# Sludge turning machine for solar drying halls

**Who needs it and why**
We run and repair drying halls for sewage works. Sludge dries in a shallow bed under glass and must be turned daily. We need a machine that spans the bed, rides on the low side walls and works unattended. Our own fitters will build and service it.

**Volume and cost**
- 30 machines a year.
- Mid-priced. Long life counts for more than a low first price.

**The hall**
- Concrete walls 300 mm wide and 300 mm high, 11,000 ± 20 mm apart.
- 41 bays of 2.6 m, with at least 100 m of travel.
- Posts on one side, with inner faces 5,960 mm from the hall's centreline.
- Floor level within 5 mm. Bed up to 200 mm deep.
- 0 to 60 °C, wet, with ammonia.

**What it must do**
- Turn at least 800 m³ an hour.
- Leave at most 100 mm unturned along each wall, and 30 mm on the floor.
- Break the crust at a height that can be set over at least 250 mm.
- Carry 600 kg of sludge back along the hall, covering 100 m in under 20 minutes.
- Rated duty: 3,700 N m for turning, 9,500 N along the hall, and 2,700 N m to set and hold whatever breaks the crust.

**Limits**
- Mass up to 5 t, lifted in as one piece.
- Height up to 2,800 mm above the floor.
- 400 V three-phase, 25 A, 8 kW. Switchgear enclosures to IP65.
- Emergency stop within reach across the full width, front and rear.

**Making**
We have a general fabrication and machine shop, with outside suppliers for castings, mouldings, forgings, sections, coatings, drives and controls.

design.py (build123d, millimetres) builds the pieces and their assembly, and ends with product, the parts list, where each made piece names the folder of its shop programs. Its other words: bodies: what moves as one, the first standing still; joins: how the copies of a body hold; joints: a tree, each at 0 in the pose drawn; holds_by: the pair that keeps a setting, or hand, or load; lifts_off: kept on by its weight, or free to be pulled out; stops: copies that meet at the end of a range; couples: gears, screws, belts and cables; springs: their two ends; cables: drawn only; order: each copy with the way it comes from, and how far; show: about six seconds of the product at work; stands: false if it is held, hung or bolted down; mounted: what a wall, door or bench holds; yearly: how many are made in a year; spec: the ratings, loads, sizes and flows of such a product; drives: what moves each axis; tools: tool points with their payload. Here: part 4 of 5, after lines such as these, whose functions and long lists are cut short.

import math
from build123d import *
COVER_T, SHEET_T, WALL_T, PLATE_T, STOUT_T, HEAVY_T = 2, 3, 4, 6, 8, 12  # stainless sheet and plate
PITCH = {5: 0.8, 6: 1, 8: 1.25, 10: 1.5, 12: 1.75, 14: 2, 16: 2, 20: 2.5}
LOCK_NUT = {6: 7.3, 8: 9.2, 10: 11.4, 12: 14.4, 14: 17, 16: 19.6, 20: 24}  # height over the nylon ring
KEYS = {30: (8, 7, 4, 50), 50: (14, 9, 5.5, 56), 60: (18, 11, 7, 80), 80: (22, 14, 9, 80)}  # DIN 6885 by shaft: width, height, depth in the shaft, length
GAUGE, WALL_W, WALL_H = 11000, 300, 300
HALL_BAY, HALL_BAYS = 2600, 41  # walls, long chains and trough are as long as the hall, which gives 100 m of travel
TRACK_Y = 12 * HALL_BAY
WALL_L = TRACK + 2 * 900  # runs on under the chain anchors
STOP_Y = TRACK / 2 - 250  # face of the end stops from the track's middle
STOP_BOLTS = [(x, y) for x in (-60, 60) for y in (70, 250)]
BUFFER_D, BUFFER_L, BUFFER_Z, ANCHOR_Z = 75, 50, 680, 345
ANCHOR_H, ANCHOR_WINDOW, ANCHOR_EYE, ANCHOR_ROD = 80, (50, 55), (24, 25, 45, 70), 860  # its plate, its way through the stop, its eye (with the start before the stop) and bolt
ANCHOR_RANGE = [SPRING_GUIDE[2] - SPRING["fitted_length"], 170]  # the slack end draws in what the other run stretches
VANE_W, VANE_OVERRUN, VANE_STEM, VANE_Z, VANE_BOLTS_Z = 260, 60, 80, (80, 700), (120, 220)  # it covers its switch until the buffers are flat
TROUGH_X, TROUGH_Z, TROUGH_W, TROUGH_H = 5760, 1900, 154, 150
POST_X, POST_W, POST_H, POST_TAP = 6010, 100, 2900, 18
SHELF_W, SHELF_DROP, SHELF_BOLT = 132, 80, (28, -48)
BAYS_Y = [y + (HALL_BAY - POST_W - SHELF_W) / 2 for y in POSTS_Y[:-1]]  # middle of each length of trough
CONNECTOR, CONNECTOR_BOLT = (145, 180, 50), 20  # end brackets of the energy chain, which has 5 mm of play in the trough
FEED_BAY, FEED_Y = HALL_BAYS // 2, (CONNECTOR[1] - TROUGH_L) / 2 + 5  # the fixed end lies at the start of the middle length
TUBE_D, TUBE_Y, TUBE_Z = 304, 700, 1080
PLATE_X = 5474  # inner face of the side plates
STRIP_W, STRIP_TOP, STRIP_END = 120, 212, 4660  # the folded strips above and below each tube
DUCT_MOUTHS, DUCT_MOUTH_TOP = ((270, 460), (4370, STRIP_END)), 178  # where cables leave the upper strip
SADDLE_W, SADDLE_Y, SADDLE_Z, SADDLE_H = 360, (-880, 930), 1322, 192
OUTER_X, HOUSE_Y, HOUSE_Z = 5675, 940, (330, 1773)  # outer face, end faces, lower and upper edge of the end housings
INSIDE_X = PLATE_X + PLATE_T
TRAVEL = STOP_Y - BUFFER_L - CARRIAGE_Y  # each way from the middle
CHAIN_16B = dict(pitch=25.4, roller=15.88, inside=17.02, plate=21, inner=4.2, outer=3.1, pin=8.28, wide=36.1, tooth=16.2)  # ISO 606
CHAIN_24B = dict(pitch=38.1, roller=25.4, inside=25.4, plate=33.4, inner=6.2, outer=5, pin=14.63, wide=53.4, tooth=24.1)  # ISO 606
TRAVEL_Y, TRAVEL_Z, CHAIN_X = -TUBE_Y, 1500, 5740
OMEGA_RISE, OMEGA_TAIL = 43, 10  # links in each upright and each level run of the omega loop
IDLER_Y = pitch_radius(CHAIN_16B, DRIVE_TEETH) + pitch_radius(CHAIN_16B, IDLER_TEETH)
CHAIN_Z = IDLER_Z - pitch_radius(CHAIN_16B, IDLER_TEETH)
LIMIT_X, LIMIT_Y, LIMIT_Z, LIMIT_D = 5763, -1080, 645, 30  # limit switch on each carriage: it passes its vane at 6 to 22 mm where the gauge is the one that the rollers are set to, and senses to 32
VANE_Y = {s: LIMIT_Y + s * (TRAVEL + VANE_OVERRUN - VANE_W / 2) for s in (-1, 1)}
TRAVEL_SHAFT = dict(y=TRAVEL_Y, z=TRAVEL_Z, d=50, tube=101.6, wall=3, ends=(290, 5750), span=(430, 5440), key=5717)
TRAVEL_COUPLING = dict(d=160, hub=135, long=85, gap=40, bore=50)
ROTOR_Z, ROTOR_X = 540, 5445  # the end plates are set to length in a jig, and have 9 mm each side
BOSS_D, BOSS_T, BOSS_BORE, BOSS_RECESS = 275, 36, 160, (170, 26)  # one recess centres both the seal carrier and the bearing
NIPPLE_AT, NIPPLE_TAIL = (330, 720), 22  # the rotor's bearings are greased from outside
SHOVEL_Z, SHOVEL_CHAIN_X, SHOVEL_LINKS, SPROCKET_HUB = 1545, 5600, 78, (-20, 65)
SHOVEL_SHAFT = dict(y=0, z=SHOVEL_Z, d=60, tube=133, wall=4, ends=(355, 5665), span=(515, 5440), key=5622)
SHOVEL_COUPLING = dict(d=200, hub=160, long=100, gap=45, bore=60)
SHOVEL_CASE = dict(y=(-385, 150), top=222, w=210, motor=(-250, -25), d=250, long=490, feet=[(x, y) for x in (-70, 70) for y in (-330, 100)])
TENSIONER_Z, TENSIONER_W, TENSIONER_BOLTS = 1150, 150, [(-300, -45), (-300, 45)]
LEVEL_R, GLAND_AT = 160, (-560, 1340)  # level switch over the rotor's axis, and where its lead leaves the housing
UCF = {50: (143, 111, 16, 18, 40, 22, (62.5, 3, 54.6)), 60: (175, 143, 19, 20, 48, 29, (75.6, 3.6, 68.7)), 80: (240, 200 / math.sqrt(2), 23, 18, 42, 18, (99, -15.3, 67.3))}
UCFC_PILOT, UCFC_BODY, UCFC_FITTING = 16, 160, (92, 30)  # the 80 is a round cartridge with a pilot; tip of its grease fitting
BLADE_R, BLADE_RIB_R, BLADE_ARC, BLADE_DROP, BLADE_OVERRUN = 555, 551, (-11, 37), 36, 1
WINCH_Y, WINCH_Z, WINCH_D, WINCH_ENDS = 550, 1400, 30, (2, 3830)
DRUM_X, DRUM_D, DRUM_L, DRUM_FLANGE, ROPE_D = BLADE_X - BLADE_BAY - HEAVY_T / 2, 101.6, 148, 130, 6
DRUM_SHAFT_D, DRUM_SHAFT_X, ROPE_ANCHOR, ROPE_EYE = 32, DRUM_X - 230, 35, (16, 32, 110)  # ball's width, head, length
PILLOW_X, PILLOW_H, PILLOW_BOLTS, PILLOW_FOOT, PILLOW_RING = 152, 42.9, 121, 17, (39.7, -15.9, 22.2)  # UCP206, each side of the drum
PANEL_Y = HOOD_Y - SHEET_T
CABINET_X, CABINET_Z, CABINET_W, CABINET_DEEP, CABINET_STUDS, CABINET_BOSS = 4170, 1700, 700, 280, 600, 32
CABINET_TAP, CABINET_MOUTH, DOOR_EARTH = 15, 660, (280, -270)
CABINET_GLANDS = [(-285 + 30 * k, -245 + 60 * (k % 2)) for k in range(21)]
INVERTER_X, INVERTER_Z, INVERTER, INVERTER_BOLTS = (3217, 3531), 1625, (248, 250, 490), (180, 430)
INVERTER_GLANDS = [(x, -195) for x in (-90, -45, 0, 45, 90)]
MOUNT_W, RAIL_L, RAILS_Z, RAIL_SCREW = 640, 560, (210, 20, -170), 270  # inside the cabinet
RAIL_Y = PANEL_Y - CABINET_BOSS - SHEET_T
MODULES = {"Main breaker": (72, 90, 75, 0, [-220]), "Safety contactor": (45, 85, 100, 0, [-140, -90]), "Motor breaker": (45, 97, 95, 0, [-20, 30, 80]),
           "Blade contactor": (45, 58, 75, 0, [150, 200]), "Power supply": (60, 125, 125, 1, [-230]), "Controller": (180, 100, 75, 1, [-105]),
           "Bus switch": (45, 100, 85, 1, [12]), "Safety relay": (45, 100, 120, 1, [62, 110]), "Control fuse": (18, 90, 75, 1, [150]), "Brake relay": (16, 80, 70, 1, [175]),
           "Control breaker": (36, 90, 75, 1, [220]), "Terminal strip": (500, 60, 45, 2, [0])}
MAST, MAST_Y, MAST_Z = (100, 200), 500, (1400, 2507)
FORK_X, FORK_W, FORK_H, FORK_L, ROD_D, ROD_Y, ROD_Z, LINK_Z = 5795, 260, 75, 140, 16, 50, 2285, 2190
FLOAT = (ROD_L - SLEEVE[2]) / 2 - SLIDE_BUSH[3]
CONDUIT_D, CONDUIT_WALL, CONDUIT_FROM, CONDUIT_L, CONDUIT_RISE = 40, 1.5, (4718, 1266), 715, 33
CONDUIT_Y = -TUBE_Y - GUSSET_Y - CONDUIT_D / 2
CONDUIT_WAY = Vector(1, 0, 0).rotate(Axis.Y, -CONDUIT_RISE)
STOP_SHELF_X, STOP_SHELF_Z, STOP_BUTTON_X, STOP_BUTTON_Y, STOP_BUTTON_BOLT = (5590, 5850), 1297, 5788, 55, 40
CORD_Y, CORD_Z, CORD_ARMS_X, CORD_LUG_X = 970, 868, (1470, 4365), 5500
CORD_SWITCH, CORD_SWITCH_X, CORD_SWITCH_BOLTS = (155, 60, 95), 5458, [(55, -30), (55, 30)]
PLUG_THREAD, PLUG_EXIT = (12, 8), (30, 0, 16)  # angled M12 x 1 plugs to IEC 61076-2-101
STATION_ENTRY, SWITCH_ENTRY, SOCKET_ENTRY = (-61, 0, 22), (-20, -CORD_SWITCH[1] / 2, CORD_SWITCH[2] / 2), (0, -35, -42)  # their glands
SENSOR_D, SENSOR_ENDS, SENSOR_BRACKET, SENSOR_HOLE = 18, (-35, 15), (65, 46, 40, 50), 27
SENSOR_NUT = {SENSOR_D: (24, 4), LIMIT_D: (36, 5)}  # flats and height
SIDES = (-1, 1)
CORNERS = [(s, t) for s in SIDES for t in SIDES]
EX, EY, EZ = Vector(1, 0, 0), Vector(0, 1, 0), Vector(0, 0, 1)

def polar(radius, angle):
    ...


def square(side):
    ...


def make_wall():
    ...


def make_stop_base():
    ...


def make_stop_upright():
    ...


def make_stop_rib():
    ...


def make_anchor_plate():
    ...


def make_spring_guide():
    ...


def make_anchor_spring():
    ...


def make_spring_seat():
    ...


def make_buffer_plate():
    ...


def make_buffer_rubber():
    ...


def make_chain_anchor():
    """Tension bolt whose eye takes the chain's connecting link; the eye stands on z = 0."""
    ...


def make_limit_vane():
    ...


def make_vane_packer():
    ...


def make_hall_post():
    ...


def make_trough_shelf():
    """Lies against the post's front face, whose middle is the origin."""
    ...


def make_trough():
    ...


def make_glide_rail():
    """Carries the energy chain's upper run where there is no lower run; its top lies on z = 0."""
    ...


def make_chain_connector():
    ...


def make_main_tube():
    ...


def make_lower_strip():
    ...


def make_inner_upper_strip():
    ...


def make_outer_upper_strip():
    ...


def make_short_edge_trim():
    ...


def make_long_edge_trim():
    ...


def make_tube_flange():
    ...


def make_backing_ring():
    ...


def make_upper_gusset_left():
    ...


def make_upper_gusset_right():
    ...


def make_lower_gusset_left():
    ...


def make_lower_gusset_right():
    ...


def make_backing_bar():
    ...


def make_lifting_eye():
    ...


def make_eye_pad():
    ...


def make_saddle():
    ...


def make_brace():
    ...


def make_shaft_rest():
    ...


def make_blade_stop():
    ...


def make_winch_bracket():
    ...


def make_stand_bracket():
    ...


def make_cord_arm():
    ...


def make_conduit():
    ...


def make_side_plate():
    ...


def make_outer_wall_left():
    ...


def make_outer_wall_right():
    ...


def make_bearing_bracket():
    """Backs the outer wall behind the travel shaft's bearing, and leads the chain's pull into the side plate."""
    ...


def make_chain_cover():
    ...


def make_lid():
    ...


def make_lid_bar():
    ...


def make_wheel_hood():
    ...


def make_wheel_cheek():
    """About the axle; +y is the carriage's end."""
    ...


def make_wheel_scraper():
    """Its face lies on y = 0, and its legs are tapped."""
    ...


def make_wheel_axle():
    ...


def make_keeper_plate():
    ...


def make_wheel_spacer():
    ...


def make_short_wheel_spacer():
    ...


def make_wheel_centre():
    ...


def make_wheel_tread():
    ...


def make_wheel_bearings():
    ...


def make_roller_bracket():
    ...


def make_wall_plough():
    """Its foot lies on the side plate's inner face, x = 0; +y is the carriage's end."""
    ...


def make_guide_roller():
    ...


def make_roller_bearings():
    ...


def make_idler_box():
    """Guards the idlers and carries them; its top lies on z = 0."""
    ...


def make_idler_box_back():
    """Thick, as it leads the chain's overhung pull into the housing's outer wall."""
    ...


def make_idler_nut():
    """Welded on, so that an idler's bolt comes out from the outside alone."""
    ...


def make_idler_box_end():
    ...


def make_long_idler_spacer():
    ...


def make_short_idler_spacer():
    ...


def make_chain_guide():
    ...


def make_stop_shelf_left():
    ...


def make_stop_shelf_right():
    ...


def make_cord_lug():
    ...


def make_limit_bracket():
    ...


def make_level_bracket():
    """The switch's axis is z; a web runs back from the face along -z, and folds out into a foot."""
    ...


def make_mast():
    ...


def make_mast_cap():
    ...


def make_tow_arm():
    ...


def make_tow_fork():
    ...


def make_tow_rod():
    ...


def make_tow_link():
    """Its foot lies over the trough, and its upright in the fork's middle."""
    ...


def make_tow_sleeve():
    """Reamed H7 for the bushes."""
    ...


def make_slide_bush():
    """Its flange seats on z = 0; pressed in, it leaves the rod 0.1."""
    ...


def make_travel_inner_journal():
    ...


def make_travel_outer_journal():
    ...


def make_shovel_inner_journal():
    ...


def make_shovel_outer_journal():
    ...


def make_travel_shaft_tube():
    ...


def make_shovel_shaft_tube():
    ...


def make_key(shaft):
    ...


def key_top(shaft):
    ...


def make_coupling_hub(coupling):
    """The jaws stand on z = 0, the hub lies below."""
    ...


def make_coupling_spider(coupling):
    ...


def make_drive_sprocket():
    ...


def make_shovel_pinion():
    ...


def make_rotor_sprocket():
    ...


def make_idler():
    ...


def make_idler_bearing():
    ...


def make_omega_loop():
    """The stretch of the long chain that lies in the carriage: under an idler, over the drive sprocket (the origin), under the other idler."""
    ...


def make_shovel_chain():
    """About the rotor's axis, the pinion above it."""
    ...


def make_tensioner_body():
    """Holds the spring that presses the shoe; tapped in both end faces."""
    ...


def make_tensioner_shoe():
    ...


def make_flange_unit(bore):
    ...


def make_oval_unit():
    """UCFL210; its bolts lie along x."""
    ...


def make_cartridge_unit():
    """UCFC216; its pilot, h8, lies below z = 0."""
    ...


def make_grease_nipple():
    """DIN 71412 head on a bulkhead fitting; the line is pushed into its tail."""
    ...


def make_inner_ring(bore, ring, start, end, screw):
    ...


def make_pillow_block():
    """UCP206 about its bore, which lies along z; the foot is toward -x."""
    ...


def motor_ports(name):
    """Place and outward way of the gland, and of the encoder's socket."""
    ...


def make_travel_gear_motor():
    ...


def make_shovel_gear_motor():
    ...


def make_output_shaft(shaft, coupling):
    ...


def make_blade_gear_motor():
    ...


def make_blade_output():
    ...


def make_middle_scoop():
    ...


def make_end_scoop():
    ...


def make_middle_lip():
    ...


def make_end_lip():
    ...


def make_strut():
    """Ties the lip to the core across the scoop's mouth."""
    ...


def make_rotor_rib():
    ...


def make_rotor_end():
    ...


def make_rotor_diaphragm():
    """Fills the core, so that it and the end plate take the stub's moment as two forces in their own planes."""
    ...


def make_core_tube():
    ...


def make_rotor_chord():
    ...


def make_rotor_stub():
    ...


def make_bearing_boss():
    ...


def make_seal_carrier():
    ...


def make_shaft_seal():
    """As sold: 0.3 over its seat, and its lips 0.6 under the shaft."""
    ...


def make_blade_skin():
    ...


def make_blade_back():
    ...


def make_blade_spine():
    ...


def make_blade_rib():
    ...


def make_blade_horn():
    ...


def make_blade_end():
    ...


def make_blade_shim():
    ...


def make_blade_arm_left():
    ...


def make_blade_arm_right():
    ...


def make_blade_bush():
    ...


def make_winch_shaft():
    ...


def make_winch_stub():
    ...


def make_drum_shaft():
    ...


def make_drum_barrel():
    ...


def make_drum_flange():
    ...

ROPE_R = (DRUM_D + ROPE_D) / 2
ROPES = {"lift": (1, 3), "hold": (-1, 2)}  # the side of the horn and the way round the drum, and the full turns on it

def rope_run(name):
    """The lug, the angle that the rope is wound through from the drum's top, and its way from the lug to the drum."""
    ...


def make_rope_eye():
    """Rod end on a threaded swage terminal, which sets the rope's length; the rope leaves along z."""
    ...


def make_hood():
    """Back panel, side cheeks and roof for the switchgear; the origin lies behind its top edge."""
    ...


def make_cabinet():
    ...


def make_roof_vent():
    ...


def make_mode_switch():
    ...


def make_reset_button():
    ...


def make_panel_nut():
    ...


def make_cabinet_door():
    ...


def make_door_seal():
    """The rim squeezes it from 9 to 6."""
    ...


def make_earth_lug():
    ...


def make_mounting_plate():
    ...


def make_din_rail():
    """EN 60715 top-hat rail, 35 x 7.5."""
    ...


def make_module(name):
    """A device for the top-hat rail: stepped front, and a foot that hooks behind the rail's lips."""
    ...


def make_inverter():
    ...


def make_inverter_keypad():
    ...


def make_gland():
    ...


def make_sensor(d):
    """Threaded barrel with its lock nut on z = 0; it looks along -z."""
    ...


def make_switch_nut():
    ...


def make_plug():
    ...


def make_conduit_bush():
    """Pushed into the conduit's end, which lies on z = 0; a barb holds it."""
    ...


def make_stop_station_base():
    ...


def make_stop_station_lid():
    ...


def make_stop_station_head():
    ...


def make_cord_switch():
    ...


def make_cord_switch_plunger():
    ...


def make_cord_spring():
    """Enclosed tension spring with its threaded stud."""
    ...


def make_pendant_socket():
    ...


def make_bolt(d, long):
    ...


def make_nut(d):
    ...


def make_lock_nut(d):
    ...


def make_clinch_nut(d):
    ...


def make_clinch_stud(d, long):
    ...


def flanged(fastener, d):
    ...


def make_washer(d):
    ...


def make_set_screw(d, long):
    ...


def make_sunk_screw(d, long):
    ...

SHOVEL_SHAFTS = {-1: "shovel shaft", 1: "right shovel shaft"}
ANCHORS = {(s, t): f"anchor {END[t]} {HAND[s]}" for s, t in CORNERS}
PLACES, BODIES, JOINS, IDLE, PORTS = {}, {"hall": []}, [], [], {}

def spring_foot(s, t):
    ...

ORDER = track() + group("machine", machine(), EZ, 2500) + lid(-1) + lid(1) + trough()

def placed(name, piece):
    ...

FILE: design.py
# ---------------------------------------------------------------- Cables, ropes and long chains
BLACK, GREY, GREEN, ORANGE, VIOLET = "black rubber", "grey plastic", "#4cb878 plastic", "#ee6a1e plastic", "#8a4a8c plastic"
BLUE_WIRE, EARTH_WIRE = "blue plastic", "#9cc428 plastic"
DUCT_Z, RISE_Y, ROOT_X = TUBE_Z + 163, -TUBE_Y - 185, PLATE_X - 65  # through a mouth of the duct, before the tube, through a gusset's root


def station(body, at, way):
    return [body, [round(v, 2) for v in Vector(at)], [round(v, 4) for v in Vector(way).normalized()]]


def lead(d, finish, *points, body="bridge"):
    """A cable through the points, each corner rounded as widely as its legs allow."""
    points = [Vector(point) for point in points]
    legs = [b - a for a, b in zip(points, points[1:])]
    through = [station(body, points[0], legs[0])]
    for corner, before, after in zip(points[1:], legs, legs[1:]):
        setback = min(before.length / 2, after.length / 2, 14 * d)
        if (corner - before.normalized() * setback - Vector(through[-1][1])).length > 1:
            through.append(station(body, corner - before.normalized() * setback, before))
        through.append(station(body, corner + after.normalized() * setback, after))
    return {"d": d, "finish": finish, "through": through + [station(body, points[-1], legs[-1])]}


def sag(a, b, low):
    """The loop that hangs between two upright runs."""
    a, b = Vector(*a[:2], low), Vector(*b[:2], low)
    lift = EZ * min(0.4 * (b - a).length, 1190 - low)
    return [a + lift, a + (b - a) * 0.28, a + (b - a) * 0.72, b + lift]


def terminal(k):
    """From the terminal strip down through the cabinet's k-th gland."""
    x, y = CABINET_GLANDS[k]
    strip = Vector(CABINET_X + 0.75 * x, RAIL_Y - 22, CABINET_Z + RAILS_Z[2] - MODULES["Terminal strip"][1] / 2)
    return [strip, strip - EZ * 75, (CABINET_X + x, PANEL_Y + y, strip.Z - 75)]


def inverter_gland(number, k):
    return [(INVERTER_X[number] + INVERTER_GLANDS[k][0], PANEL_Y + INVERTER_GLANDS[k][1], INVERTER_Z - INVERTER[2] / 2 + 10)]


def port(name, straight):
    """The last straight stretch into a gland or plug."""
    end, way = PORTS[name]
    return [end + way * straight, end]


def lane(k, x):
    return Vector(x, -TUBE_Y + 16 * (k % 6) - 40, DUCT_Z + 19 + 16 * (k // 6))


def into_duct(source, k, way, low):
    """Hangs in a loop from its gland, enters the duct's right-hand mouth, and takes lane k to the left or right."""
    x, y = (DUCT_MOUTHS[1][0] + 50 + 14 * k, lane(k, 0).Y) if way < 0 else (STRIP_END - 52 + 10 * k, lane(k, 0).Y)
    return [*source, *sag(source[-1], (x, RISE_Y), low), (x, RISE_Y, DUCT_Z), (x, y, DUCT_Z), lane(k, x + way * 130)]


def out_of_duct(k, x):
    return [lane(k, x + 130), (x, lane(k, 0).Y, DUCT_Z)]

def carriage_leads(s):
    """Stop button, cord switch, limit switch and level switch of one carriage, the pendant socket, and the rotor bearing's grease line."""
    def trunk(n, low):
        k = 7 + n if s < 0 else n
        points = into_duct(terminal(11 + n if s < 0 else 15 + n), k, s, low)
        if s < 0 and n % 2 == 0:  # spare length hangs from the left-hand mouth
            near, far = -DUCT_MOUTHS[1][0] - 45, 45 - STRIP_END
            points += [*out_of_duct(k, near), (near, RISE_Y + 40 - 8 * n, DUCT_Z), ((near + far) / 2, RISE_Y + 20 - 8 * n, DUCT_Z - 85), (far, RISE_Y + 40 - 8 * n, DUCT_Z), (far, lane(k, 0).Y, DUCT_Z), lane(k, far - 130)]
        return points + [lane(k, s * (ROOT_X - 250))], s * (ROOT_X + 9 * n - 18), lane(k, 0).Y

    def to_front(n, low):
        points, x, y = trunk(n, low)
        return points + [(x, y, DUCT_Z), (x, -HOUSE_Y - 30 - 10 * n, DUCT_Z)], x

    face = -HOUSE_Y - STOP_BUTTON_Y
    leads = [lead(8, BLACK, *to_front(0, 1030)[0], (s * (PLATE_X + 30), face, DUCT_Z - 40), *port(("button", s), 165))]
    if s > 0:
        leads += [lead(8, BLACK, *to_front(1, 1060)[0], *port(("cord", s), 160)), lead(8, BLACK, *to_front(4, 1090)[0], *port("pendant", 170))]
    else:
        points, x, y = trunk(1, 1060)
        leads.append(lead(8, BLACK, *points, (x, y, DUCT_Z + 20), (x, CORD_Y, DUCT_Z + 20), *port(("cord", s), 160)))
    points, x = to_front(2, 1000)
    leads.append(lead(6, ORANGE, *points, (x + s * 50, face, 1020), (s * (OUTER_X - 80), face, 960), (s * (OUTER_X + 5), face, 1040), (s * (OUTER_X + 25), face, 880), *port(("limit", s), 90)))
    inside = s * (INSIDE_X + 45)
    route = [port(("housing", s), 160)[0], (inside, *GLAND_AT), (inside, -420, GLAND_AT[1] - 60), (inside, -420, ROTOR_Z + LEVEL_R), *port(("level", s), 150)]
    x, y = s * (PLATE_X + BOSS_T + UCFC_FITTING[1]), s * NIPPLE_AT[0]
    grease = lead(6, "white plastic", (x, s * UCFC_FITTING[0], ROTOR_Z), (x, y, ROTOR_Z), (x, y, NIPPLE_AT[1]), (s * (OUTER_X - NIPPLE_TAIL), y, NIPPLE_AT[1]))
    return leads + [lead(6, ORANGE, *trunk(3, 1120)[0], *route), grease]


def drive_leads():
    """Motor cables carry the brake's cores too; encoder cables are screened."""
    def trunk(source, k, low, mouth):
        return into_duct(source, k, -1, low) + out_of_duct(k, mouth)

    def from_below(points, z):
        return [(points[0].X, points[0].Y, z), *points]

    front, behind, deck, leg = RISE_Y + 45, -450, SADDLE_Z + 40, SADDLE_W / 2 + 22  # before and behind the duct, over and beside the saddle
    blade_encoder, bed = port("Blade encoder", leg - PLUG_EXIT[0]), port("bed", leg - 15)
    return [lead(10, BLACK, *trunk(inverter_gland(0, 1), 0, 985, -340), (-340, front, DUCT_Z), (-leg, front, deck), *from_below(port("Travel motor", 78), deck)),
            lead(7, ORANGE, *trunk(inverter_gland(0, 2), 1, 1010, -375), (-375, front - 15, DUCT_Z), (-leg - 25, front - 15, deck), (-leg - 25, TRAVEL_Y + 70, deck - 15), *port("Travel encoder", 95)),
            lead(13, BLACK, *trunk(inverter_gland(1, 1), 2, 965, 410), (410, RISE_Y, DUCT_Z), (290, RISE_Y, DUCT_Z - 130), (leg, RISE_Y, DUCT_Z), (leg, RISE_Y, deck), *from_below(port("Shovel motor", 150), deck)),
            lead(7, ORANGE, *trunk(inverter_gland(1, 2), 3, 1035, 390), (390, behind, DUCT_Z), *port("Shovel encoder", 200)),
            lead(9, BLACK, *trunk(terminal(6), 4, 1000, 330), (330, behind, DUCT_Z), (leg, behind + 200, DUCT_Z), *from_below(port("Blade motor", leg - 20), DUCT_Z)),
            lead(6, ORANGE, *trunk(terminal(9), 5, 1050, -310), (-310, behind, DUCT_Z), (-leg, behind + 200, DUCT_Z), *from_below(blade_encoder, DUCT_Z)),
            lead(6, ORANGE, *trunk(terminal(10), 6, 1075, -400), (-400, behind, DUCT_Z), (bed[0].X, behind + 200, DUCT_Z), (bed[0].X, -behind, DUCT_Z), (bed[0].X, WINCH_Y + 50, deck - 20), *bed)]


def supply_leads():
    """From the energy chain down the conduit to the cabinet, from there to the inverters, and the bridge's earth."""
    leads, z = [], LINK_Z - CONNECTOR[2] / 2
    for d, finish, k, aside in ((13, BLACK, 7, -5), (8, VIOLET, 8, 7)):
        foot, over = Vector(CONDUIT_FROM[0], CONDUIT_Y + aside, CONDUIT_FROM[1]), Vector(PLATE_X - 40 + 2 * aside, 0, HOUSE_Z[1] + 25)
        down = [(TROUGH_X + 2 * aside, MAST_Y - CONNECTOR[1] / 2, z), (TROUGH_X + 2 * aside, MAST_Y - 160, z), (TROUGH_X - 170 + 2 * aside, MAST_Y - 220, z - 60), over + EY * (MAST_Y - 260), over + EY * (CONDUIT_Y + 90), over + Vector(15, CONDUIT_Y - 15 + aside, -5)]
        gland = terminal(k)
        leads.append(lead(d, finish, *down, foot + CONDUIT_WAY * (CONDUIT_L + 90), foot + CONDUIT_WAY * (CONDUIT_L - 30), foot + CONDUIT_WAY * 20, foot - CONDUIT_WAY * 85, (STRIP_END - 40, RISE_Y - 60, 1120), *sag((STRIP_END - 60, RISE_Y - 60), gland[-1], 990 + 3 * aside)[1:], *gland[::-1]))
        for stop in leads[-1]["through"][:2]:
            stop[0] = "tow link"
    for number, k, gland, d, finish, low in ((0, 0, 0, 10, BLACK, 1010), (0, 1, 4, 7, GREEN, 1110), (0, 2, 3, 7, GREY, 1075), (1, 3, 4, 7, GREEN, 1095), (1, 4, 0, 13, BLACK, 1050), (1, 5, 3, 7, GREY, 1125)):
        leads.append(lead(d, finish, *terminal(k), *sag(terminal(k)[-1], inverter_gland(number, gland)[0], low), *inverter_gland(number, gland)))
    return leads + [lead(8, EARTH_WIRE, *terminal(20), *sag(terminal(20)[-1], tuple(PORTS["earth"][0]), 1130)[:3], *port("earth", 55))]


def cabinet_wiring():
    """A device is fed at its top (1) and feeds from its bottom (-1)."""
    def post(name, copy, up, shift):
        _, high, _, rail, along = MODULES[name]
        return Vector(CABINET_X + along[copy] + shift, RAIL_Y - 20, CABINET_Z + RAILS_Z[rail] + up * high / 2)

    def wire(k, d, finish, source, sink, shift):
        a, stub = post(*source, shift), 22 + 3 * (k % 5)
        b, way = (post(*sink, -shift), sink[2]) if sink else (post("Terminal strip", 0, 1, a.X - CABINET_X), 1)
        near, far, front = a + EZ * source[2] * stub, b + EZ * way * stub, EY * (-125 - 7 * (k % 8))
        if abs(near.Z - far.Z) < 60 and abs(near.X - far.X) > 1:  # along one gap between the rails
            z = max(near.Z * way, far.Z * way) * way if way == source[2] else (near.Z + far.Z) / 2
            return lead(d, finish, a, (a.X, a.Y, z), (b.X, b.Y, z), b)
        if not sink and MODULES[source[0]][3] == 1:
            return lead(d, finish, a, b)
        corner = [Vector(far.X, a.Y, near.Z) + front] if min(abs(near.X - far.X), abs(near.Z - far.Z)) > 30 else []
        return lead(d, finish, a, near, near + front, *corner, far + front, far, b)

    main, safety, motor, blade = "Main breaker", "Safety contactor", "Motor breaker", "Blade contactor"
    mains = [((main, 0, 1), None), ((main, 0, -1), (safety, 0, 1)), ((safety, 0, -1), (safety, 1, 1)), ((safety, 1, -1), (motor, 0, 1)),
             ((motor, 0, 1), (motor, 1, 1)), ((motor, 1, 1), (motor, 2, 1)), ((motor, 0, -1), None), ((motor, 1, -1), None),
             ((motor, 2, -1), (blade, 0, 1)), ((blade, 0, 1), (blade, 1, 1)), ((blade, 0, -1), (blade, 1, -1)), ((blade, 1, -1), None),
             ((blade, 0, -1), ("Brake relay", 0, 1)), (("Brake relay", 0, -1), None),
             ((main, 0, -1), ("Control breaker", 0, 1)), (("Control breaker", 0, -1), ("Power supply", 0, 1))]
    controls = [(("Power supply", 0, -1), ("Control fuse", 0, 1)), (("Control fuse", 0, -1), ("Controller", 0, 1)), (("Controller", 0, 1), ("Bus switch", 0, 1)), (("Bus switch", 0, 1), ("Safety relay", 0, 1)),
                (("Safety relay", 0, 1), ("Safety relay", 1, 1)), (("Controller", 0, 1), ("Brake relay", 0, 1)),
                *[((name, k, -1), None) for name, k in (("Controller", 0), ("Bus switch", 0), ("Safety relay", 0), ("Safety relay", 1), ("Brake relay", 0))],
                *[((*source, 1), (coil, k, -1)) for source, coil in ((("Safety relay", 1), safety), (("Controller", 0), blade)) for k in (0, 1)]]
    leads = [wire(k, 5, BLACK, *ends, 4) for k, ends in enumerate(mains)] + [wire(k, 2.5, BLUE_WIRE, *ends, -5) for k, ends in enumerate(controls, 3)]
    for name, relay in (("Reset button", 0), ("Mode switch", 1)):
        top, end = post("Safety relay", relay, 1, 14), PORTS[name][0]
        leads.append(lead(4, BLUE_WIRE, top, top + EZ * 42, (top.X, end.Y, top.Z + 42), *port(name, 70)))
    strip, door = post("Terminal strip", 0, 1, 242), Vector(CABINET_X + DOOR_EARTH[0], PANEL_Y - CABINET_DEEP - 2, CABINET_Z + DOOR_EARTH[1])
    return leads + [lead(4, EARTH_WIRE, strip, strip + EZ * 30, strip + Vector(40, -90, 30), door + Vector(20, 90, -40), door + EY * 40, door)]


def rope(s, name):
    """From its anchor in the drum's top, in quarter turns toward the drum's middle, then straight to its eye."""
    side, (lug, wound, way) = ROPES[name][0], rope_run(name)
    wraps = [station("winch", (s * (DRUM_X + side * (ROPE_ANCHOR - (ROPE_D + 0.5) * a / 360)), WINCH_Y + polar(ROPE_R, 90 + side * a)[0], WINCH_Z + polar(ROPE_R, 90 + side * a)[1]),
                     (-s * side * 0.02, *polar(1, 90 + side * (a + 90)))) for a in (*range(0, round(wound) - 45, 90), wound)]
    eye = Vector(s * (DRUM_X + side * (HEAVY_T + ROPE_EYE[0]) / 2), lug.X, lug.Y) + way * ROPE_EYE[2]
    return {"d": ROPE_D, "finish": "stainless steel", "through": wraps + [station("blade", eye, -way)]}


def ropes_and_chains():
    cables = []
    for s in SIDES:
        cables += [rope(s, name) for name in ROPES]  # both are taut with the blade down, where it works; on the way there the holding rope has up to 26 mm of slack
        cables.append(lead(5, "red plastic", (s * (CORD_SWITCH_X - CORD_SWITCH[0] / 2 - 120), -s * CORD_Y, CORD_Z), (-s * (CORD_LUG_X - PLATE_T / 2 - 170), -s * CORD_Y, CORD_Z)))
        for t in SIDES:  # the 16B-1 chains from each anchor to the omega loop; the peak pull stretches one by 118 mm and 35 K by 42, which the slack end's spring draws in
            ends = [(ANCHORS[s, t], (s * CHAIN_X, TRACK_Y + t * (STOP_Y - ANCHOR_EYE[2] - ANCHOR_EYE[3]), ANCHOR_Z)), ("bridge", (s * CHAIN_X, TRAVEL_Y + t * (IDLER_Y + OMEGA_TAIL * CHAIN_16B["pitch"] + 11), CHAIN_Z))]
            cables.append({"d": 22, "finish": "blackened steel", "through": [station(body, at, -t * EY) for body, at in ends]})
    low, high, far = TROUGH_Z + COVER_T + CONNECTOR[2] / 2, LINK_Z - CONNECTOR[2] / 2, MAST_Y + (TRACK_Y + TRAVEL) / 2 + 500  # fed at mid-hall, its bend goes half as far as the bridge
    upper = low + CONNECTOR[2]  # the upper run glides on the lower, and before the feed on the rails
    loop = [("hall", BAYS_Y[FEED_BAY] + FEED_Y + CONNECTOR[1] / 2, low, EY), ("hall", far, low, EY), ("hall", far + (high - low) / 2, (low + high) / 2, EZ), ("hall", far, high, -EY),
            ("hall", far - HALL_BAY, upper, -EY), ("bridge", MAST_Y + HALL_BAY, upper, -EY), ("tow link", MAST_Y + CONNECTOR[1] / 2, high, -EY)]
    return cables + [{"d": CONNECTOR[2] - 1, "finish": "black plastic", "through": [station(body, (TROUGH_X, y, z), way) for body, y, z, way in loop]}]  # the energy chain


# ---------------------------------------------------------------- Parts list
def thread(male, d, start, way, long, pitch=None):
    return {"male": male, "d": d, "pitch": pitch or PITCH[d], "from": list(Vector(start)), "to": list(Vector(start) + way * long)}


def bought(name, finish, grams=None, material=None, threads=None):
    return {word: value for word, value in (("bought", name), ("finish", finish), ("grams", grams), ("material", material), ("threads", threads)) if value}


def entry(at, way):
    return [thread(False, 20, at, -way, 10, 1.5)]


def socket(at, way):
    return [thread(True, PLUG_THREAD[0], at, way, PLUG_THREAD[1], 1)]


def motor_threads(name):
    box, cowl = motor_ports(name)
    return entry(*box) + socket(*cowl)


def hub_thread(bore, hub, z):
    return [thread(False, 10, (hub / 2, 0, z), -EX, hub / 2 - key_top(bore) - 0.3)]


STEEL, BLUE, DARK, CASE_GREY = "stainless steel", "#2f8fe8 paint", "blackened steel", "#d0d0c8 paint"
TRAVEL_MOTOR = "parallel-shaft gear motor 1.5 kW 400 V, 125:1, with 10 N m brake and encoder"
SHOVEL_MOTOR = "parallel-shaft gear motor 5.5 kW 400 V, 57.5:1, with 60 N m brake and encoder"
BLADE_MOTOR = "helical-worm gear motor 0.18 kW 400 V, 980:1, hollow shaft, with 2.5 N m brake and absolute encoder"
WHEEL, ROLLER, IDLER = "polyurethane wheel 250 x 80 with two sealed 6207 bearings, 1600 kg", "polyamide guide roller 100 x 50 with two sealed 6204 bearings", "idler sprocket 16B-1, 20 teeth, with two sealed 6404 bearings"
CABINET, DRIVE, STATION, PULL = "wall enclosure 700 x 700 x 300 with roof vent, IP65", "frequency inverter 400 V, IP66, with safe torque off and brake output", "emergency stop station, 2 NC, 24 V", "pull cord switch, 2 NC, 24 V"
SENSOR_THREAD, LIMIT_THREAD = [[thread(True, d, (0, 0, 0), -EZ, -SENSOR_ENDS[0], pitch)] + socket((0, 0, SENSOR_ENDS[1]), EZ) for d, pitch in ((SENSOR_D, 1), (LIMIT_D, 1.5))]
PANEL_THREAD = [thread(True, 22, (0, 0, 0), -EZ, 16, 1.5)]
BOUGHT = {
    "Wall": bought("concrete wall 300 x 300 with cast-in sockets", "#dcd8cc paint", round(2.4e-3 * WALL_W * WALL_H * WALL_L), "concrete",
                   [thread(False, 16, (x, t * (STOP_Y + y), WALL_H), -EZ, 50) for x, y in STOP_BOLTS for t in SIDES] + [thread(False, 12, (WALL_W / 2, s * VANE_Y[s], z), -EX, 40) for s in SIDES for z in VANE_BOLTS_Z]),
    "Hall post": bought("greenhouse post 100 x 100 x 6", "zinc steel", 58000, "steel", [thread(False, 12, (s * SHELF_BOLT[0], -POST_W / 2, TROUGH_Z + SHELF_BOLT[1]), EY, POST_TAP) for s in SIDES]),
    "Buffer plate": bought("rubber buffer 75 x 50, M12", "zinc steel", 130, "steel", [thread(True, 12, (0, 0, 0), -EZ, 30)]),
    "Buffer rubber": bought("rubber buffer 75 x 50, M12", "black rubber", 240, "rubber"),
    "Chain anchor": bought(f"chain tension bolt M16 x {ANCHOR_ROD} for 16B-1", STEEL, 1550, "stainless steel", [thread(True, 16, (0, 0, -ANCHOR_ROD), EZ, 300)]),
    "Chain connector": bought("end bracket of an energy chain 145 x 50", "black plastic", 700, "plastic", [thread(False, 6, (0, t * CONNECTOR_BOLT, 0), EZ, 15) for t in SIDES]),
    "Travel gear motor": bought(TRAVEL_MOTOR, BLUE, 72000, None, motor_threads("Travel")), "Travel output": bought(TRAVEL_MOTOR, "steel", 7500),
    "Shovel gear motor": bought(SHOVEL_MOTOR, BLUE, 190000, None, motor_threads("Shovel") + [thread(False, 16, (x, y, SADDLE_Z - SHOVEL_Z), EZ, 35) for x, y in SHOVEL_CASE["feet"]]), "Shovel output": bought(SHOVEL_MOTOR, "steel", 13500),
    "Blade gear motor": bought(BLADE_MOTOR, BLUE, 19000, None, motor_threads("Blade")), "Blade output": bought(BLADE_MOTOR, "steel", 1250),
    "Wheel centre": bought(WHEEL, "#8c8c88 paint", 8000, "cast iron"), "Wheel tread": bought(WHEEL, "#4a3a28 plastic", 1050, "polyurethane"), "Wheel bearings": bought(WHEEL, "steel", 900, "steel"),
    "Guide roller": bought(ROLLER, "#3c3c3c plastic", 350, "PA6"), "Roller bearings": bought(ROLLER, "steel", 300, "steel"),
    "Idler": bought(IDLER, DARK, 2600, "steel C45"), "Idler bearing": bought(IDLER, "steel", 900, "steel"),
    "Drive sprocket": bought("sprocket 16B-1, 24 teeth, hardened, bore 50 with keyway", DARK, 5200, "steel C45", hub_thread(50, 95, -34)),
    "Shovel pinion": bought("sprocket 24B-1, 17 teeth, hardened, bore 60 with keyway", DARK, 8800, "steel C45", hub_thread(60, 110, 42)),
    "Rotor sprocket": bought("sprocket 24B-1, 33 teeth, hardened, bore 80 with keyway", DARK, 27000, "steel C45",
                             hub_thread(80, 140, 42) + [thread(False, 12, (t * LEVEL_R, 0, -CHAIN_24B["tooth"] / 2), EZ, CHAIN_24B["tooth"]) for t in SIDES]),
    "Omega loop": bought("roller chain 16B-1", DARK, 8700, "steel"), "Shovel chain": bought("roller chain 24B-1, 78 links", DARK, 21000, "steel"),
    "Tensioner body": bought("spring chain tensioner for 24B-1", "black plastic", 3000, None, [thread(False, 12, (s * TENSIONER_W / 2, y, z), -s * EX, 25) for s in SIDES for y, z in TENSIONER_BOLTS]),
    "Tensioner shoe": bought("spring chain tensioner for 24B-1", "#10a070 plastic", 320, "HDPE"),
    "Shaft seal": bought("radial shaft seal 80 x 100 x 10, NBR", "black rubber", 25, "rubber NBR"),
    "Pillow block": bought("pillow block UCP206", BLUE, 1000, "cast iron"),
    "Inner ring 30": bought("pillow block UCP206", "steel", 150, "steel", [thread(False, 6, (PILLOW_RING[0] / 2, 0, PILLOW_RING[2] - 5), -EX, (PILLOW_RING[0] - WINCH_D) / 2)]),
    "Rope eye": bought("rod end M12 on a threaded swage terminal for 6 mm wire rope", STEEL, 160, "stainless steel"),
    "Slide bush": bought("flanged plain bush 16 x 18 x 12, flange 24, plastic", "dark grey plastic", 1.2, "PA6"),
    "Grease nipple": bought("bulkhead grease nipple M10 x 1 for a 6 mm line", STEEL, 18, "stainless steel", [thread(True, 10, (0, 0, 0), -EZ, 8, 1)]),
    "Flange bolt M12x20": bought("hexagon flange bolt DIN6921 M12x20, A2-70", STEEL, None, "stainless steel", [thread(True, 12, (0, 0, 0), -EZ, 20)]),
    "Flange nut M6": bought("flange lock nut DIN6926 M6, A2", STEEL, None, "stainless steel", [thread(False, 6, (0, 0, 0), EZ, LOCK_NUT[6])]),
    "Mode switch": bought("panel key switch 22 mm, 2 positions, maintained, 2 NO + 2 NC, 24 V", "black plastic", 70, None, PANEL_THREAD),
    "Reset button": bought("industrial push button 22 mm, momentary, 1 NO, 24 V", "#3448a0 plastic", 35, None, PANEL_THREAD),
    "Panel nut": bought("ring nut M22 x 1.5", "grey plastic", 2.5, "PA6", [thread(False, 22, (0, 0, 0), EZ, 5, 1.5)]),
    "Cabinet": bought(CABINET, CASE_GREY, 16000, "steel", [thread(False, 8, (x, y, z), way, CABINET_TAP) for x, z in square(CABINET_STUDS) for y, way in ((0, -EY), (-CABINET_BOSS, EY))] + [thread(False, 20, (x, y, -CABINET_W / 2), EZ, 4, 1.5) for x, y in CABINET_GLANDS]),
    "Cabinet door": bought(CABINET, CASE_GREY, 8500, "steel"), "Door seal": bought(CABINET, "black rubber", 100, "foam"), "Roof vent": bought(CABINET, "#484850 plastic", 250, "plastic"),
    "Earth lug": bought("crimp ring terminal M8, 16 mm2", "tin", 9, "copper"),
    "Short edge trim": bought("rubber edge trim for 3 mm sheet, 160 long", "black rubber", 10, "rubber EPDM"), "Long edge trim": bought("rubber edge trim for 3 mm sheet, 270 long", "black rubber", 17, "rubber EPDM"),
    "DIN rail": bought("top-hat rail 35 x 7.5, EN 60715", "zinc steel", 200, "steel"),
    "Inverter": bought(DRIVE, CASE_GREY, 14000, None, [thread(False, 8, (s * INVERTER_BOLTS[0] / 2, 0, t * INVERTER_BOLTS[1] / 2), -EY, 16) for s, t in CORNERS] + [entry((x, y, -INVERTER[2] / 2), -EZ)[0] for x, y in INVERTER_GLANDS]),
    "Inverter keypad": bought(DRIVE, "#6c6c78 plastic", 200),
    "Gland": bought("brass cable gland M20 x 1.5, IP68", "nickel", 45, "brass", [thread(True, 20, (0, 0, 0), -EZ, 8, 1.5)]),
    "Level switch": bought("inductive switch M18, 24 V, 8 mm", "nickel", 70, None, SENSOR_THREAD), "Limit switch": bought("inductive switch M30, 24 V, 40 mm on all metals", "nickel", 160, None, LIMIT_THREAD),
    "Switch nut": bought("hex lock nut M30 x 1.5", "nickel", 18, "brass", [thread(False, LIMIT_D, (0, 0, 0), EZ, SENSOR_NUT[LIMIT_D][1], 1.5)]),
    "Bed sensor": bought("ultrasonic sensor M18, 24 V, 2 m", "nickel", 70, None, SENSOR_THREAD),
    "Stop station base": bought(STATION, "black plastic", 220, None, entry(STATION_ENTRY, -EX) + [thread(False, 6, (t * STOP_BUTTON_BOLT, 0, 0), EZ, 14) for t in SIDES]),
    "Stop station lid": bought(STATION, "#f4c400 plastic", 100), "Stop station head": bought(STATION, "#d01838 plastic", 30),
    "Cord switch": bought(PULL, "#3448a0 paint", 1000, None, entry(SWITCH_ENTRY, EZ)), "Cord switch plunger": bought(PULL, "black plastic", 150),
    "Cord spring": bought("pull cord tension spring with M10 stud", STEEL, 260, None, [thread(True, 10, (0, 0, 0), -EZ, 25)]),
    "Pendant socket": bought("panel socket with lid for the enabling pendant, 24 V, IP67", "black plastic", 320, None, entry(SOCKET_ENTRY, -EZ)),
    "Plug": bought("keyed angled M12 plug, moulded on its lead, 24 V, IP67", "#ee6a1e plastic", 12, None, [thread(False, PLUG_THREAD[0], (0, 0, 0), EZ, PLUG_THREAD[1] + 1, 1)]),
    "Conduit bush": bought("rubber grommet for the end of a 40 mm conduit", "black rubber", 28, "rubber"),
    # Their plain shanks carry the bearings
    **{f"Axle bolt M20x{long}": bought(f"hexagon bolt ISO4014 M20x{long}, A2-70", STEEL, None, "stainless steel", [thread(True, 20, (0, 0, threaded - long), -EZ, threaded)]) for long, threaded in ((100, 46), (130, 52))},
}
for name, coupling, size, grams in (("Travel", TRAVEL_COUPLING, "size 75, 1920 N m", 10500), ("Shovel", SHOVEL_COUPLING, "size 90, 3600 N m", 18000)):
    BOUGHT[f"{name} coupling hub"] = bought(f"hub of a jaw coupling, {size}", "#38363a paint", grams, "steel", hub_thread(coupling["bore"], coupling["hub"], -0.6 * coupling["long"]))
    BOUGHT[f"{name} coupling spider"] = bought(f"spider of a jaw coupling, {size}, 64 Shore D", "#10a070 plastic", grams // 25, "polyurethane")
for housing, insert, bore, unit, grams in (("Oval unit", "Oval unit ring", 50, "UCFL210", 1700), *[(f"Flange unit {d}", f"Inner ring {d}", d, *more) for d, *more in ((50, "UCF210", 2000), (60, "UCF212", 3400), (80, "UCFC216", 7000))]):
    ring, _, end = UCF[bore][6]
    BOUGHT[housing] = bought(f"flanged bearing unit {unit}", BLUE, grams, "cast iron")
    BOUGHT[insert] = bought(f"flanged bearing unit {unit}", "steel", grams // 4, "steel", [thread(False, 10, (ring / 2, 0, end - 7), -EX, (ring - bore) / 2)])
for name, rating, grams in (("Main breaker", "circuit breaker, four-pole, 400 V 25 A", 500), ("Safety contactor", "contactor 400 V 25 A, coil 24 V", 550), ("Motor breaker", "motor circuit breaker 400 V", 350),
                            ("Blade contactor", "reversing contactor 400 V 7 A, coil 24 V", 280), ("Power supply", "power supply 400 V to 24 V 10 A", 900), ("Controller", "PLC 24 V with encoder and analogue inputs", 750),
                            ("Control breaker", "circuit breaker, two-pole, 400 V 6 A", 250), ("Control fuse", "fuse 24 V 6 A in a rail holder", 60),
                            ("Bus switch", "Ethernet switch 24 V", 300), ("Safety relay", "two-channel safety relay 24 V", 350), ("Brake relay", "brake rectifier with relay 24 V", 70), ("Terminal strip", "row of terminal blocks 4 mm2, with earth terminals", 1200)):
    BOUGHT[name] = bought(rating, "#b8bcc0 plastic", grams, "plastic")
for wide, high, _, long in KEYS.values():
    BOUGHT[f"Key {wide}"] = bought(f"parallel key DIN6885 A {wide} x {high} x {long}", "steel", None, "steel C45")
STANDARDS = {"Bolt": "ISO4017", "Nut": "ISO4032", "Lock nut": "ISO7040", "Clinch nut": "CLINCH", "Clinch stud": "STUD", "Washer": "ISO7089", "Set screw": "ISO4026", "Sunk screw": "ISO10642"}
for name in PLACES:
    kind, _, size = name.rpartition(" ")
    if kind in STANDARDS and size[0] == "M":
        BOUGHT[name] = {"bought": f"{STANDARDS[kind]} {size}", "finish": STEEL}

PLASTICS = {"Chain guide": ("HDPE", "#10a070 plastic"), "Blade bush": ("acetal (POM)", "white plastic")}


def made(name):
    material, finish = PLASTICS.get(name, ("stainless steel 304", STEEL))
    return {"folder": name.lower().replace(" ", "_"), "material": material, "finish": finish}


def hinge(name, y, z, **more):
    return {"name": name, "type": "hinge", "on": "bridge", "moves": name, "at": [0, y, z], "axis": [1, 0, 0], **more}


if __name__ == "__main__":
    assembly = Compound(children=[
        *placed("Wall", make_wall()),  # Wall
        *placed("Hall post", make_hall_post()),  # Hall post
        *placed("Stop base", make_stop_base()),  # Stop base
        *placed("Stop upright", make_stop_upright()),  # Stop upright
        *placed("Stop rib", make_stop_rib()),  # Stop rib
        *placed("Anchor plate", make_anchor_plate()),  # Anchor plate
        *placed("Spring guide", make_spring_guide()),  # Spring guide
        *placed("Buffer plate", make_buffer_plate()),  # Buffer plate
        *placed("Buffer rubber", make_buffer_rubber()),  # Buffer rubber
        *placed("Chain anchor", make_chain_anchor()),  # Chain anchor
        *placed("Anchor spring", make_anchor_spring()),  # Anchor spring
        *placed("Spring seat", make_spring_seat()),  # Spring seat
        *placed("Vane packer", make_vane_packer()),  # Vane packer
        *placed("Limit vane", make_limit_vane()),  # Limit vane
        *placed("Main tube", make_main_tube()),  # Main tube
        *placed("Tube flange", make_tube_flange()),  # Tube flange
        *placed("Inner upper strip", make_inner_upper_strip()),  # Inner upper strip
        *placed("Lower strip", make_lower_strip()),  # Lower strip
        *placed("Outer upper strip", make_outer_upper_strip()),  # Outer upper strip
        *placed("Upper gusset left", make_upper_gusset_left()),  # Upper gusset left
        *placed("Lower gusset left", make_lower_gusset_left()),  # Lower gusset left
        *placed("Eye pad", make_eye_pad()),  # Eye pad
        *placed("Lifting eye", make_lifting_eye()),  # Lifting eye
        *placed("Cord arm", make_cord_arm()),  # Cord arm
        *placed("Upper gusset right", make_upper_gusset_right()),  # Upper gusset right
        *placed("Lower gusset right", make_lower_gusset_right()),  # Lower gusset right
        *placed("Saddle", make_saddle()),  # Saddle
        *placed("Brace", make_brace()),  # Brace
        *placed("Shaft rest", make_shaft_rest()),  # Shaft rest
        *placed("Blade stop", make_blade_stop()),  # Blade stop
        *placed("Winch bracket", make_winch_bracket()),  # Winch bracket
        *placed("Stand bracket", make_stand_bracket()),  # Stand bracket
        *placed("Conduit", make_conduit()),  # Conduit
        *placed("Conduit bush", make_conduit_bush()),  # Conduit bush
        *placed("Short edge trim", make_short_edge_trim()),  # Short edge trim
        *placed("Long edge trim", make_long_edge_trim()),  # Long edge trim
        *placed("Shovel gear motor", make_shovel_gear_motor()),  # Shovel gear motor
        *placed("Shovel output", make_output_shaft(SHOVEL_SHAFT, SHOVEL_COUPLING)),  # Shovel output
        *placed("Gland", make_gland()),  # Gland
        *placed("Plug", make_plug()),  # Plug
        *placed("Shovel shaft tube", make_shovel_shaft_tube()),  # Shovel shaft tube
        *placed("Shovel inner journal", make_shovel_inner_journal()),  # Shovel inner journal
        *placed("Shovel outer journal", make_shovel_outer_journal()),  # Shovel outer journal
        *placed("Shovel coupling spider", make_coupling_spider(SHOVEL_COUPLING)),  # Shovel coupling spider
        *placed("Key 18", make_key(60)),  # Key 18
        *placed("Shovel coupling hub", make_coupling_hub(SHOVEL_COUPLING)),  # Shovel coupling hub
        *placed("Travel gear motor", make_travel_gear_motor()),  # Travel gear motor
        *placed("Travel output", make_output_shaft(TRAVEL_SHAFT, TRAVEL_COUPLING)),  # Travel output
        *placed("Travel shaft tube", make_travel_shaft_tube()),  # Travel shaft tube
        *placed("Travel inner journal", make_travel_inner_journal()),  # Travel inner journal
        *placed("Travel outer journal", make_travel_outer_journal()),  # Travel outer journal
        *placed("Travel coupling spider", make_coupling_spider(TRAVEL_COUPLING)),  # Travel coupling spider
        *placed("Key 14", make_key(50)),  # Key 14
        *placed("Travel coupling hub", make_coupling_hub(TRAVEL_COUPLING)),  # Travel coupling hub
        *placed("Blade gear motor", make_blade_gear_motor()),  # Blade gear motor
        *placed("Blade output", make_blade_output()),  # Blade output
        *placed("Winch shaft", make_winch_shaft()),  # Winch shaft
        *placed("Drum barrel", make_drum_barrel()),  # Drum barrel
        *placed("Drum flange", make_drum_flange()),  # Drum flange
        *placed("Winch stub", make_winch_stub()),  # Winch stub
        *placed("Drum shaft", make_drum_shaft()),  # Drum shaft
        *placed("Pillow block", make_pillow_block()),  # Pillow block
        *placed("Inner ring 30", make_inner_ring(WINCH_D, *PILLOW_RING, 6)),  # Inner ring 30
        *placed("Key 8", make_key(30)),  # Key 8
        *placed("Bed sensor", make_sensor(SENSOR_D)),  # Bed sensor
        *placed("Side plate", make_side_plate()),  # Side plate
        *placed("Outer wall left", make_outer_wall_left()),  # Outer wall left
        *placed("Bearing boss", make_bearing_boss()),  # Bearing boss
        *placed("Backing ring", make_backing_ring()),  # Backing ring
        *placed("Backing bar", make_backing_bar()),  # Backing bar
        *placed("Bearing bracket", make_bearing_bracket()),  # Bearing bracket
        *placed("Wheel hood", make_wheel_hood()),  # Wheel hood
        *placed("Wheel scraper", make_wheel_scraper()),  # Wheel scraper
        *placed("Wheel cheek", make_wheel_cheek()),  # Wheel cheek
        *placed("Roller bracket", make_roller_bracket()),  # Roller bracket
        *placed("Wall plough", make_wall_plough()),  # Wall plough
        *placed("Lid bar", make_lid_bar()),  # Lid bar
        *placed("Idler box", make_idler_box()),  # Idler box
        *placed("Idler box back", make_idler_box_back()),  # Idler box back
        *placed("Idler nut", make_idler_nut()),  # Idler nut
        *placed("Idler box end", make_idler_box_end()),  # Idler box end
        *placed("Limit bracket", make_limit_bracket()),  # Limit bracket
        *placed("Level bracket", make_level_bracket()),  # Level bracket
        *placed("Stop shelf left", make_stop_shelf_left()),  # Stop shelf left
        *placed("Cord lug", make_cord_lug()),  # Cord lug
        *placed("Wheel centre", make_wheel_centre()),  # Wheel centre
        *placed("Wheel tread", make_wheel_tread()),  # Wheel tread
        *placed("Wheel bearings", make_wheel_bearings()),  # Wheel bearings
        *placed("Wheel spacer", make_wheel_spacer()),  # Wheel spacer
        *placed("Short wheel spacer", make_short_wheel_spacer()),  # Short wheel spacer
        *placed("Wheel axle", make_wheel_axle()),  # Wheel axle
        *placed("Keeper plate", make_keeper_plate()),  # Keeper plate
        *placed("Guide roller", make_guide_roller()),  # Guide roller
        *placed("Roller bearings", make_roller_bearings()),  # Roller bearings
        *placed("Idler", make_idler()),  # Idler
        *placed("Idler bearing", make_idler_bearing()),  # Idler bearing
        *placed("Long idler spacer", make_long_idler_spacer()),  # Long idler spacer
        *placed("Short idler spacer", make_short_idler_spacer()),  # Short idler spacer
        *placed("Chain guide", make_chain_guide()),  # Chain guide
        *placed("Shaft seal", make_shaft_seal()),  # Shaft seal
        *placed("Seal carrier", make_seal_carrier()),  # Seal carrier
        *placed("Flange unit 50", make_flange_unit(50)),  # Flange unit 50
        *placed("Inner ring 50", make_inner_ring(50, *UCF[50][6], 10)),  # Inner ring 50
        *placed("Oval unit", make_oval_unit()),  # Oval unit
        *placed("Oval unit ring", make_inner_ring(50, *UCF[50][6], 10)),  # Oval unit ring
        *placed("Grease nipple", make_grease_nipple()),  # Grease nipple
        *placed("Flange unit 60", make_flange_unit(60)),  # Flange unit 60
        *placed("Inner ring 60", make_inner_ring(60, *UCF[60][6], 10)),  # Inner ring 60
        *placed("Flange unit 80", make_cartridge_unit()),  # Flange unit 80
        *placed("Inner ring 80", make_inner_ring(80, *UCF[80][6], 10)),  # Inner ring 80
        *placed("Level switch", make_sensor(SENSOR_D)),  # Level switch
        *placed("Limit switch", make_sensor(LIMIT_D)),  # Limit switch
        *placed("Switch nut", make_switch_nut()),  # Switch nut
        *placed("Stop station base", make_stop_station_base()),  # Stop station base
        *placed("Stop station lid", make_stop_station_lid()),  # Stop station lid
        *placed("Stop station head", make_stop_station_head()),  # Stop station head
        *placed("Cord switch", make_cord_switch()),  # Cord switch
        *placed("Cord switch plunger", make_cord_switch_plunger()),  # Cord switch plunger
        *placed("Cord spring", make_cord_spring()),  # Cord spring
        *placed("Blade end", make_blade_end()),  # Blade end
        *placed("Blade skin", make_blade_skin()),  # Blade skin
        *placed("Blade back", make_blade_back()),  # Blade back

        *placed("Blade rib", make_blade_rib()),  # Blade rib
        *placed("Blade horn", make_blade_horn()),  # Blade horn
        *placed("Blade spine", make_blade_spine()),  # Blade spine
        *placed("Blade shim", make_blade_shim()),  # Blade shim
        *placed("Rope eye", make_rope_eye()),  # Rope eye
        *placed("Blade arm left", make_blade_arm_left()),  # Blade arm left
        *placed("Blade bush", make_blade_bush()),  # Blade bush
        *placed("Rotor end", make_rotor_end()),  # Rotor end
        *placed("Rotor stub", make_rotor_stub()),  # Rotor stub
        *placed("Core tube", make_core_tube()),  # Core tube
        *placed("Rotor diaphragm", make_rotor_diaphragm()),  # Rotor diaphragm
        *placed("Rotor chord", make_rotor_chord()),  # Rotor chord
        *placed("End scoop", make_end_scoop()),  # End scoop
        *placed("Strut", make_strut()),  # Strut
        *placed("End lip", make_end_lip()),  # End lip
        *placed("Rotor rib", make_rotor_rib()),  # Rotor rib
        *placed("Middle scoop", make_middle_scoop()),  # Middle scoop
        *placed("Middle lip", make_middle_lip()),  # Middle lip
        *placed("Blade arm right", make_blade_arm_right()),  # Blade arm right
        *placed("Outer wall right", make_outer_wall_right()),  # Outer wall right
        *placed("Stop shelf right", make_stop_shelf_right()),  # Stop shelf right
        *placed("Mast", make_mast()),  # Mast
        *placed("Tow arm", make_tow_arm()),  # Tow arm
        *placed("Tow fork", make_tow_fork()),  # Tow fork
        *placed("Tow rod", make_tow_rod()),  # Tow rod
        *placed("Tow link", make_tow_link()),  # Tow link
        *placed("Tow sleeve", make_tow_sleeve()),  # Tow sleeve
        *placed("Slide bush", make_slide_bush()),  # Slide bush
        *placed("Mast cap", make_mast_cap()),  # Mast cap
        *placed("Pendant socket", make_pendant_socket()),  # Pendant socket
        *placed("Chain connector", make_chain_connector()),  # Chain connector
        *placed("Drive sprocket", make_drive_sprocket()),  # Drive sprocket
        *placed("Shovel pinion", make_shovel_pinion()),  # Shovel pinion
        *placed("Key 22", make_key(80)),  # Key 22
        *placed("Rotor sprocket", make_rotor_sprocket()),  # Rotor sprocket
        *placed("Shovel chain", make_shovel_chain()),  # Shovel chain
        *placed("Tensioner body", make_tensioner_body()),  # Tensioner body
        *placed("Tensioner shoe", make_tensioner_shoe()),  # Tensioner shoe
        *placed("Omega loop", make_omega_loop()),  # Omega loop
        *placed("Chain cover", make_chain_cover()),  # Chain cover
        *placed("Lid", make_lid()),  # Lid
        *placed("Hood", make_hood()),  # Hood
        *placed("Cabinet", make_cabinet()),  # Cabinet
        *placed("Roof vent", make_roof_vent()),  # Roof vent
        *placed("Mode switch", make_mode_switch()),  # Mode switch
        *placed("Reset button", make_reset_button()),  # Reset button
        *placed("Panel nut", make_panel_nut()),  # Panel nut
        *placed("Inverter", make_inverter()),  # Inverter
        *placed("Inverter keypad", make_inverter_keypad()),  # Inverter keypad
        *placed("Mounting plate", make_mounting_plate()),  # Mounting plate
        *placed("DIN rail", make_din_rail()),  # DIN rail
        *placed("Main breaker", make_module("Main breaker")),  # Main breaker
        *placed("Safety contactor", make_module("Safety contactor")),  # Safety contactor
        *placed("Motor breaker", make_module("Motor breaker")),  # Motor breaker
        *placed("Blade contactor", make_module("Blade contactor")),  # Blade contactor
        *placed("Power supply", make_module("Power supply")),  # Power supply
        *placed("Controller", make_module("Controller")),  # Controller
        *placed("Bus switch", make_module("Bus switch")),  # Bus switch
        *placed("Safety relay", make_module("Safety relay")),  # Safety relay
        *placed("Control fuse", make_module("Control fuse")),  # Control fuse
        *placed("Brake relay", make_module("Brake relay")),  # Brake relay
        *placed("Control breaker", make_module("Control breaker")),  # Control breaker
        *placed("Terminal strip", make_module("Terminal strip")),  # Terminal strip
        *placed("Cabinet door", make_cabinet_door()),  # Cabinet door
        *placed("Door seal", make_door_seal()),  # Door seal
        *placed("Earth lug", make_earth_lug()),  # Earth lug
        *placed("Trough shelf", make_trough_shelf()),  # Trough shelf
        *placed("Trough", make_trough()),  # Trough
        *placed("Glide rail", make_glide_rail()),  # Glide rail
        *placed("Axle bolt M20x100", make_bolt(20, 100)),  # Axle bolt M20x100
        *placed("Axle bolt M20x130", make_bolt(20, 130)),  # Axle bolt M20x130
        *placed("Bolt M5x8", make_bolt(5, 8)),  # Bolt M5x8
        *placed("Bolt M6x12", make_bolt(6, 12)),  # Bolt M6x12
        *placed("Bolt M6x16", make_bolt(6, 16)),  # Bolt M6x16
        *placed("Bolt M6x20", make_bolt(6, 20)),  # Bolt M6x20
        *placed("Bolt M6x70", make_bolt(6, 70)),  # Bolt M6x70
        *placed("Bolt M8x16", make_bolt(8, 16)),  # Bolt M8x16
        *placed("Bolt M8x20", make_bolt(8, 20)),  # Bolt M8x20
        *placed("Bolt M8x25", make_bolt(8, 25)),  # Bolt M8x25
        *placed("Bolt M10x25", make_bolt(10, 25)),  # Bolt M10x25
        *placed("Bolt M10x35", make_bolt(10, 35)),  # Bolt M10x35
        *placed("Bolt M12x16", make_bolt(12, 16)),  # Bolt M12x16
        *placed("Bolt M12x25", make_bolt(12, 25)),  # Bolt M12x25
        *placed("Bolt M12x40", make_bolt(12, 40)),  # Bolt M12x40
        *placed("Bolt M12x45", make_bolt(12, 45)),  # Bolt M12x45
        *placed("Bolt M14x45", make_bolt(14, 45)),  # Bolt M14x45
        *placed("Bolt M14x50", make_bolt(14, 50)),  # Bolt M14x50
        *placed("Bolt M16x35", make_bolt(16, 35)),  # Bolt M16x35
        *placed("Bolt M16x45", make_bolt(16, 45)),  # Bolt M16x45
        *placed("Bolt M16x50", make_bolt(16, 50)),  # Bolt M16x50
        *placed("Bolt M20x50", make_bolt(20, 50)),  # Bolt M20x50
        *placed("Clinch nut M5", make_clinch_nut(5)),  # Clinch nut M5
        *placed("Clinch nut M6", make_clinch_nut(6)),  # Clinch nut M6
        *placed("Clinch stud M6x16", make_clinch_stud(6, 16)),  # Clinch stud M6x16
        *placed("Flange bolt M12x20", flanged(make_bolt(12, 20), 12)),  # Flange bolt M12x20
        *placed("Flange nut M6", flanged(make_lock_nut(6), 6)),  # Flange nut M6
        *placed("Lock nut M8", make_lock_nut(8)),  # Lock nut M8
        *placed("Lock nut M10", make_lock_nut(10)),  # Lock nut M10
        *placed("Lock nut M12", make_lock_nut(12)),  # Lock nut M12
        *placed("Lock nut M14", make_lock_nut(14)),  # Lock nut M14
        *placed("Lock nut M16", make_lock_nut(16)),  # Lock nut M16
        *placed("Lock nut M20", make_lock_nut(20)),  # Lock nut M20
        *placed("Nut M16", make_nut(16)),  # Nut M16
        *placed("Set screw M6x6", make_set_screw(6, 6)),  # Set screw M6x6
        *placed("Set screw M10x8", make_set_screw(10, 8)),  # Set screw M10x8
        *placed("Set screw M10x20", make_set_screw(10, 20)),  # Set screw M10x20
        *placed("Set screw M10x35", make_set_screw(10, 35)),  # Set screw M10x35
        *placed("Sunk screw M10x25", make_sunk_screw(10, 25)),  # Sunk screw M10x25
        *placed("Sunk screw M12x35", make_sunk_screw(12, 35)),  # Sunk screw M12x35
        *placed("Washer M14", make_washer(14)),  # Washer M14
        *placed("Washer M20", make_washer(20)),  # Washer M20
    ])

product = {
    "name": "Travelling sludge turner, 11 m span",
    "yearly": 30,
    "pieces": {name: BOUGHT.get(name) or made(name) for name in PLACES},
    "bodies": BODIES,
    "joins": JOINS,
    "joints": [
        # The range is the track's length less carriage and stops, 103.5 m; each hall has its own length
        {"name": "travel", "type": "slide", "on": "hall", "moves": "bridge", "at": [0, 0, WALL_H], "axis": [0, 1, 0], "range": [TRACK_Y - TRAVEL, TRACK_Y + TRAVEL], "lifts_off": True},
        {**hinge("rotor", 0, ROTOR_Z), "name": "shovel"},
        hinge("blade", 0, ROTOR_Z, range=[-BLADE_DROP, BLADE_OVERRUN]),
        {"name": "tow link", "type": "slide", "on": "bridge", "moves": "tow link", "at": [FORK_X, MAST_Y, ROD_Z], "axis": [1, 0, 0], "range": [-FLOAT, FLOAT], "holds_by": "load"},
        *[{"name": name, "type": "slide", "on": "hall", "moves": name, "at": list(spring_foot(s, t)), "axis": [0, t, 0], "range": ANCHOR_RANGE, "holds_by": "load"} for (s, t), name in ANCHORS.items()],
        hinge("travel shaft", TRAVEL_Y, TRAVEL_Z), *[hinge(name, 0, SHOVEL_Z) for name in SHOVEL_SHAFTS.values()], hinge("winch", WINCH_Y, WINCH_Z), *IDLE],
    "stops": [{"joint": "travel", "at": TRACK_Y + t * TRAVEL, "between": [f"Wheel hood-{k}", f"Buffer rubber-{k}"]} for k, t in enumerate(SIDES, 1)]
    + [{"joint": "blade", "at": BLADE_OVERRUN, "between": ["Blade horn-1", "Blade stop-1"]}]
    + [{"joint": "tow link", "at": s * FLOAT, "between": [f"Slide bush-{k}", "Tow fork-1"]} for k, s in enumerate(SIDES, 1)]
    + [{"joint": name, "at": ANCHOR_RANGE[0], "between": [f"Spring seat-{k}", f"Spring guide-{k}"]} for k, name in enumerate(ANCHORS.values(), 1)],
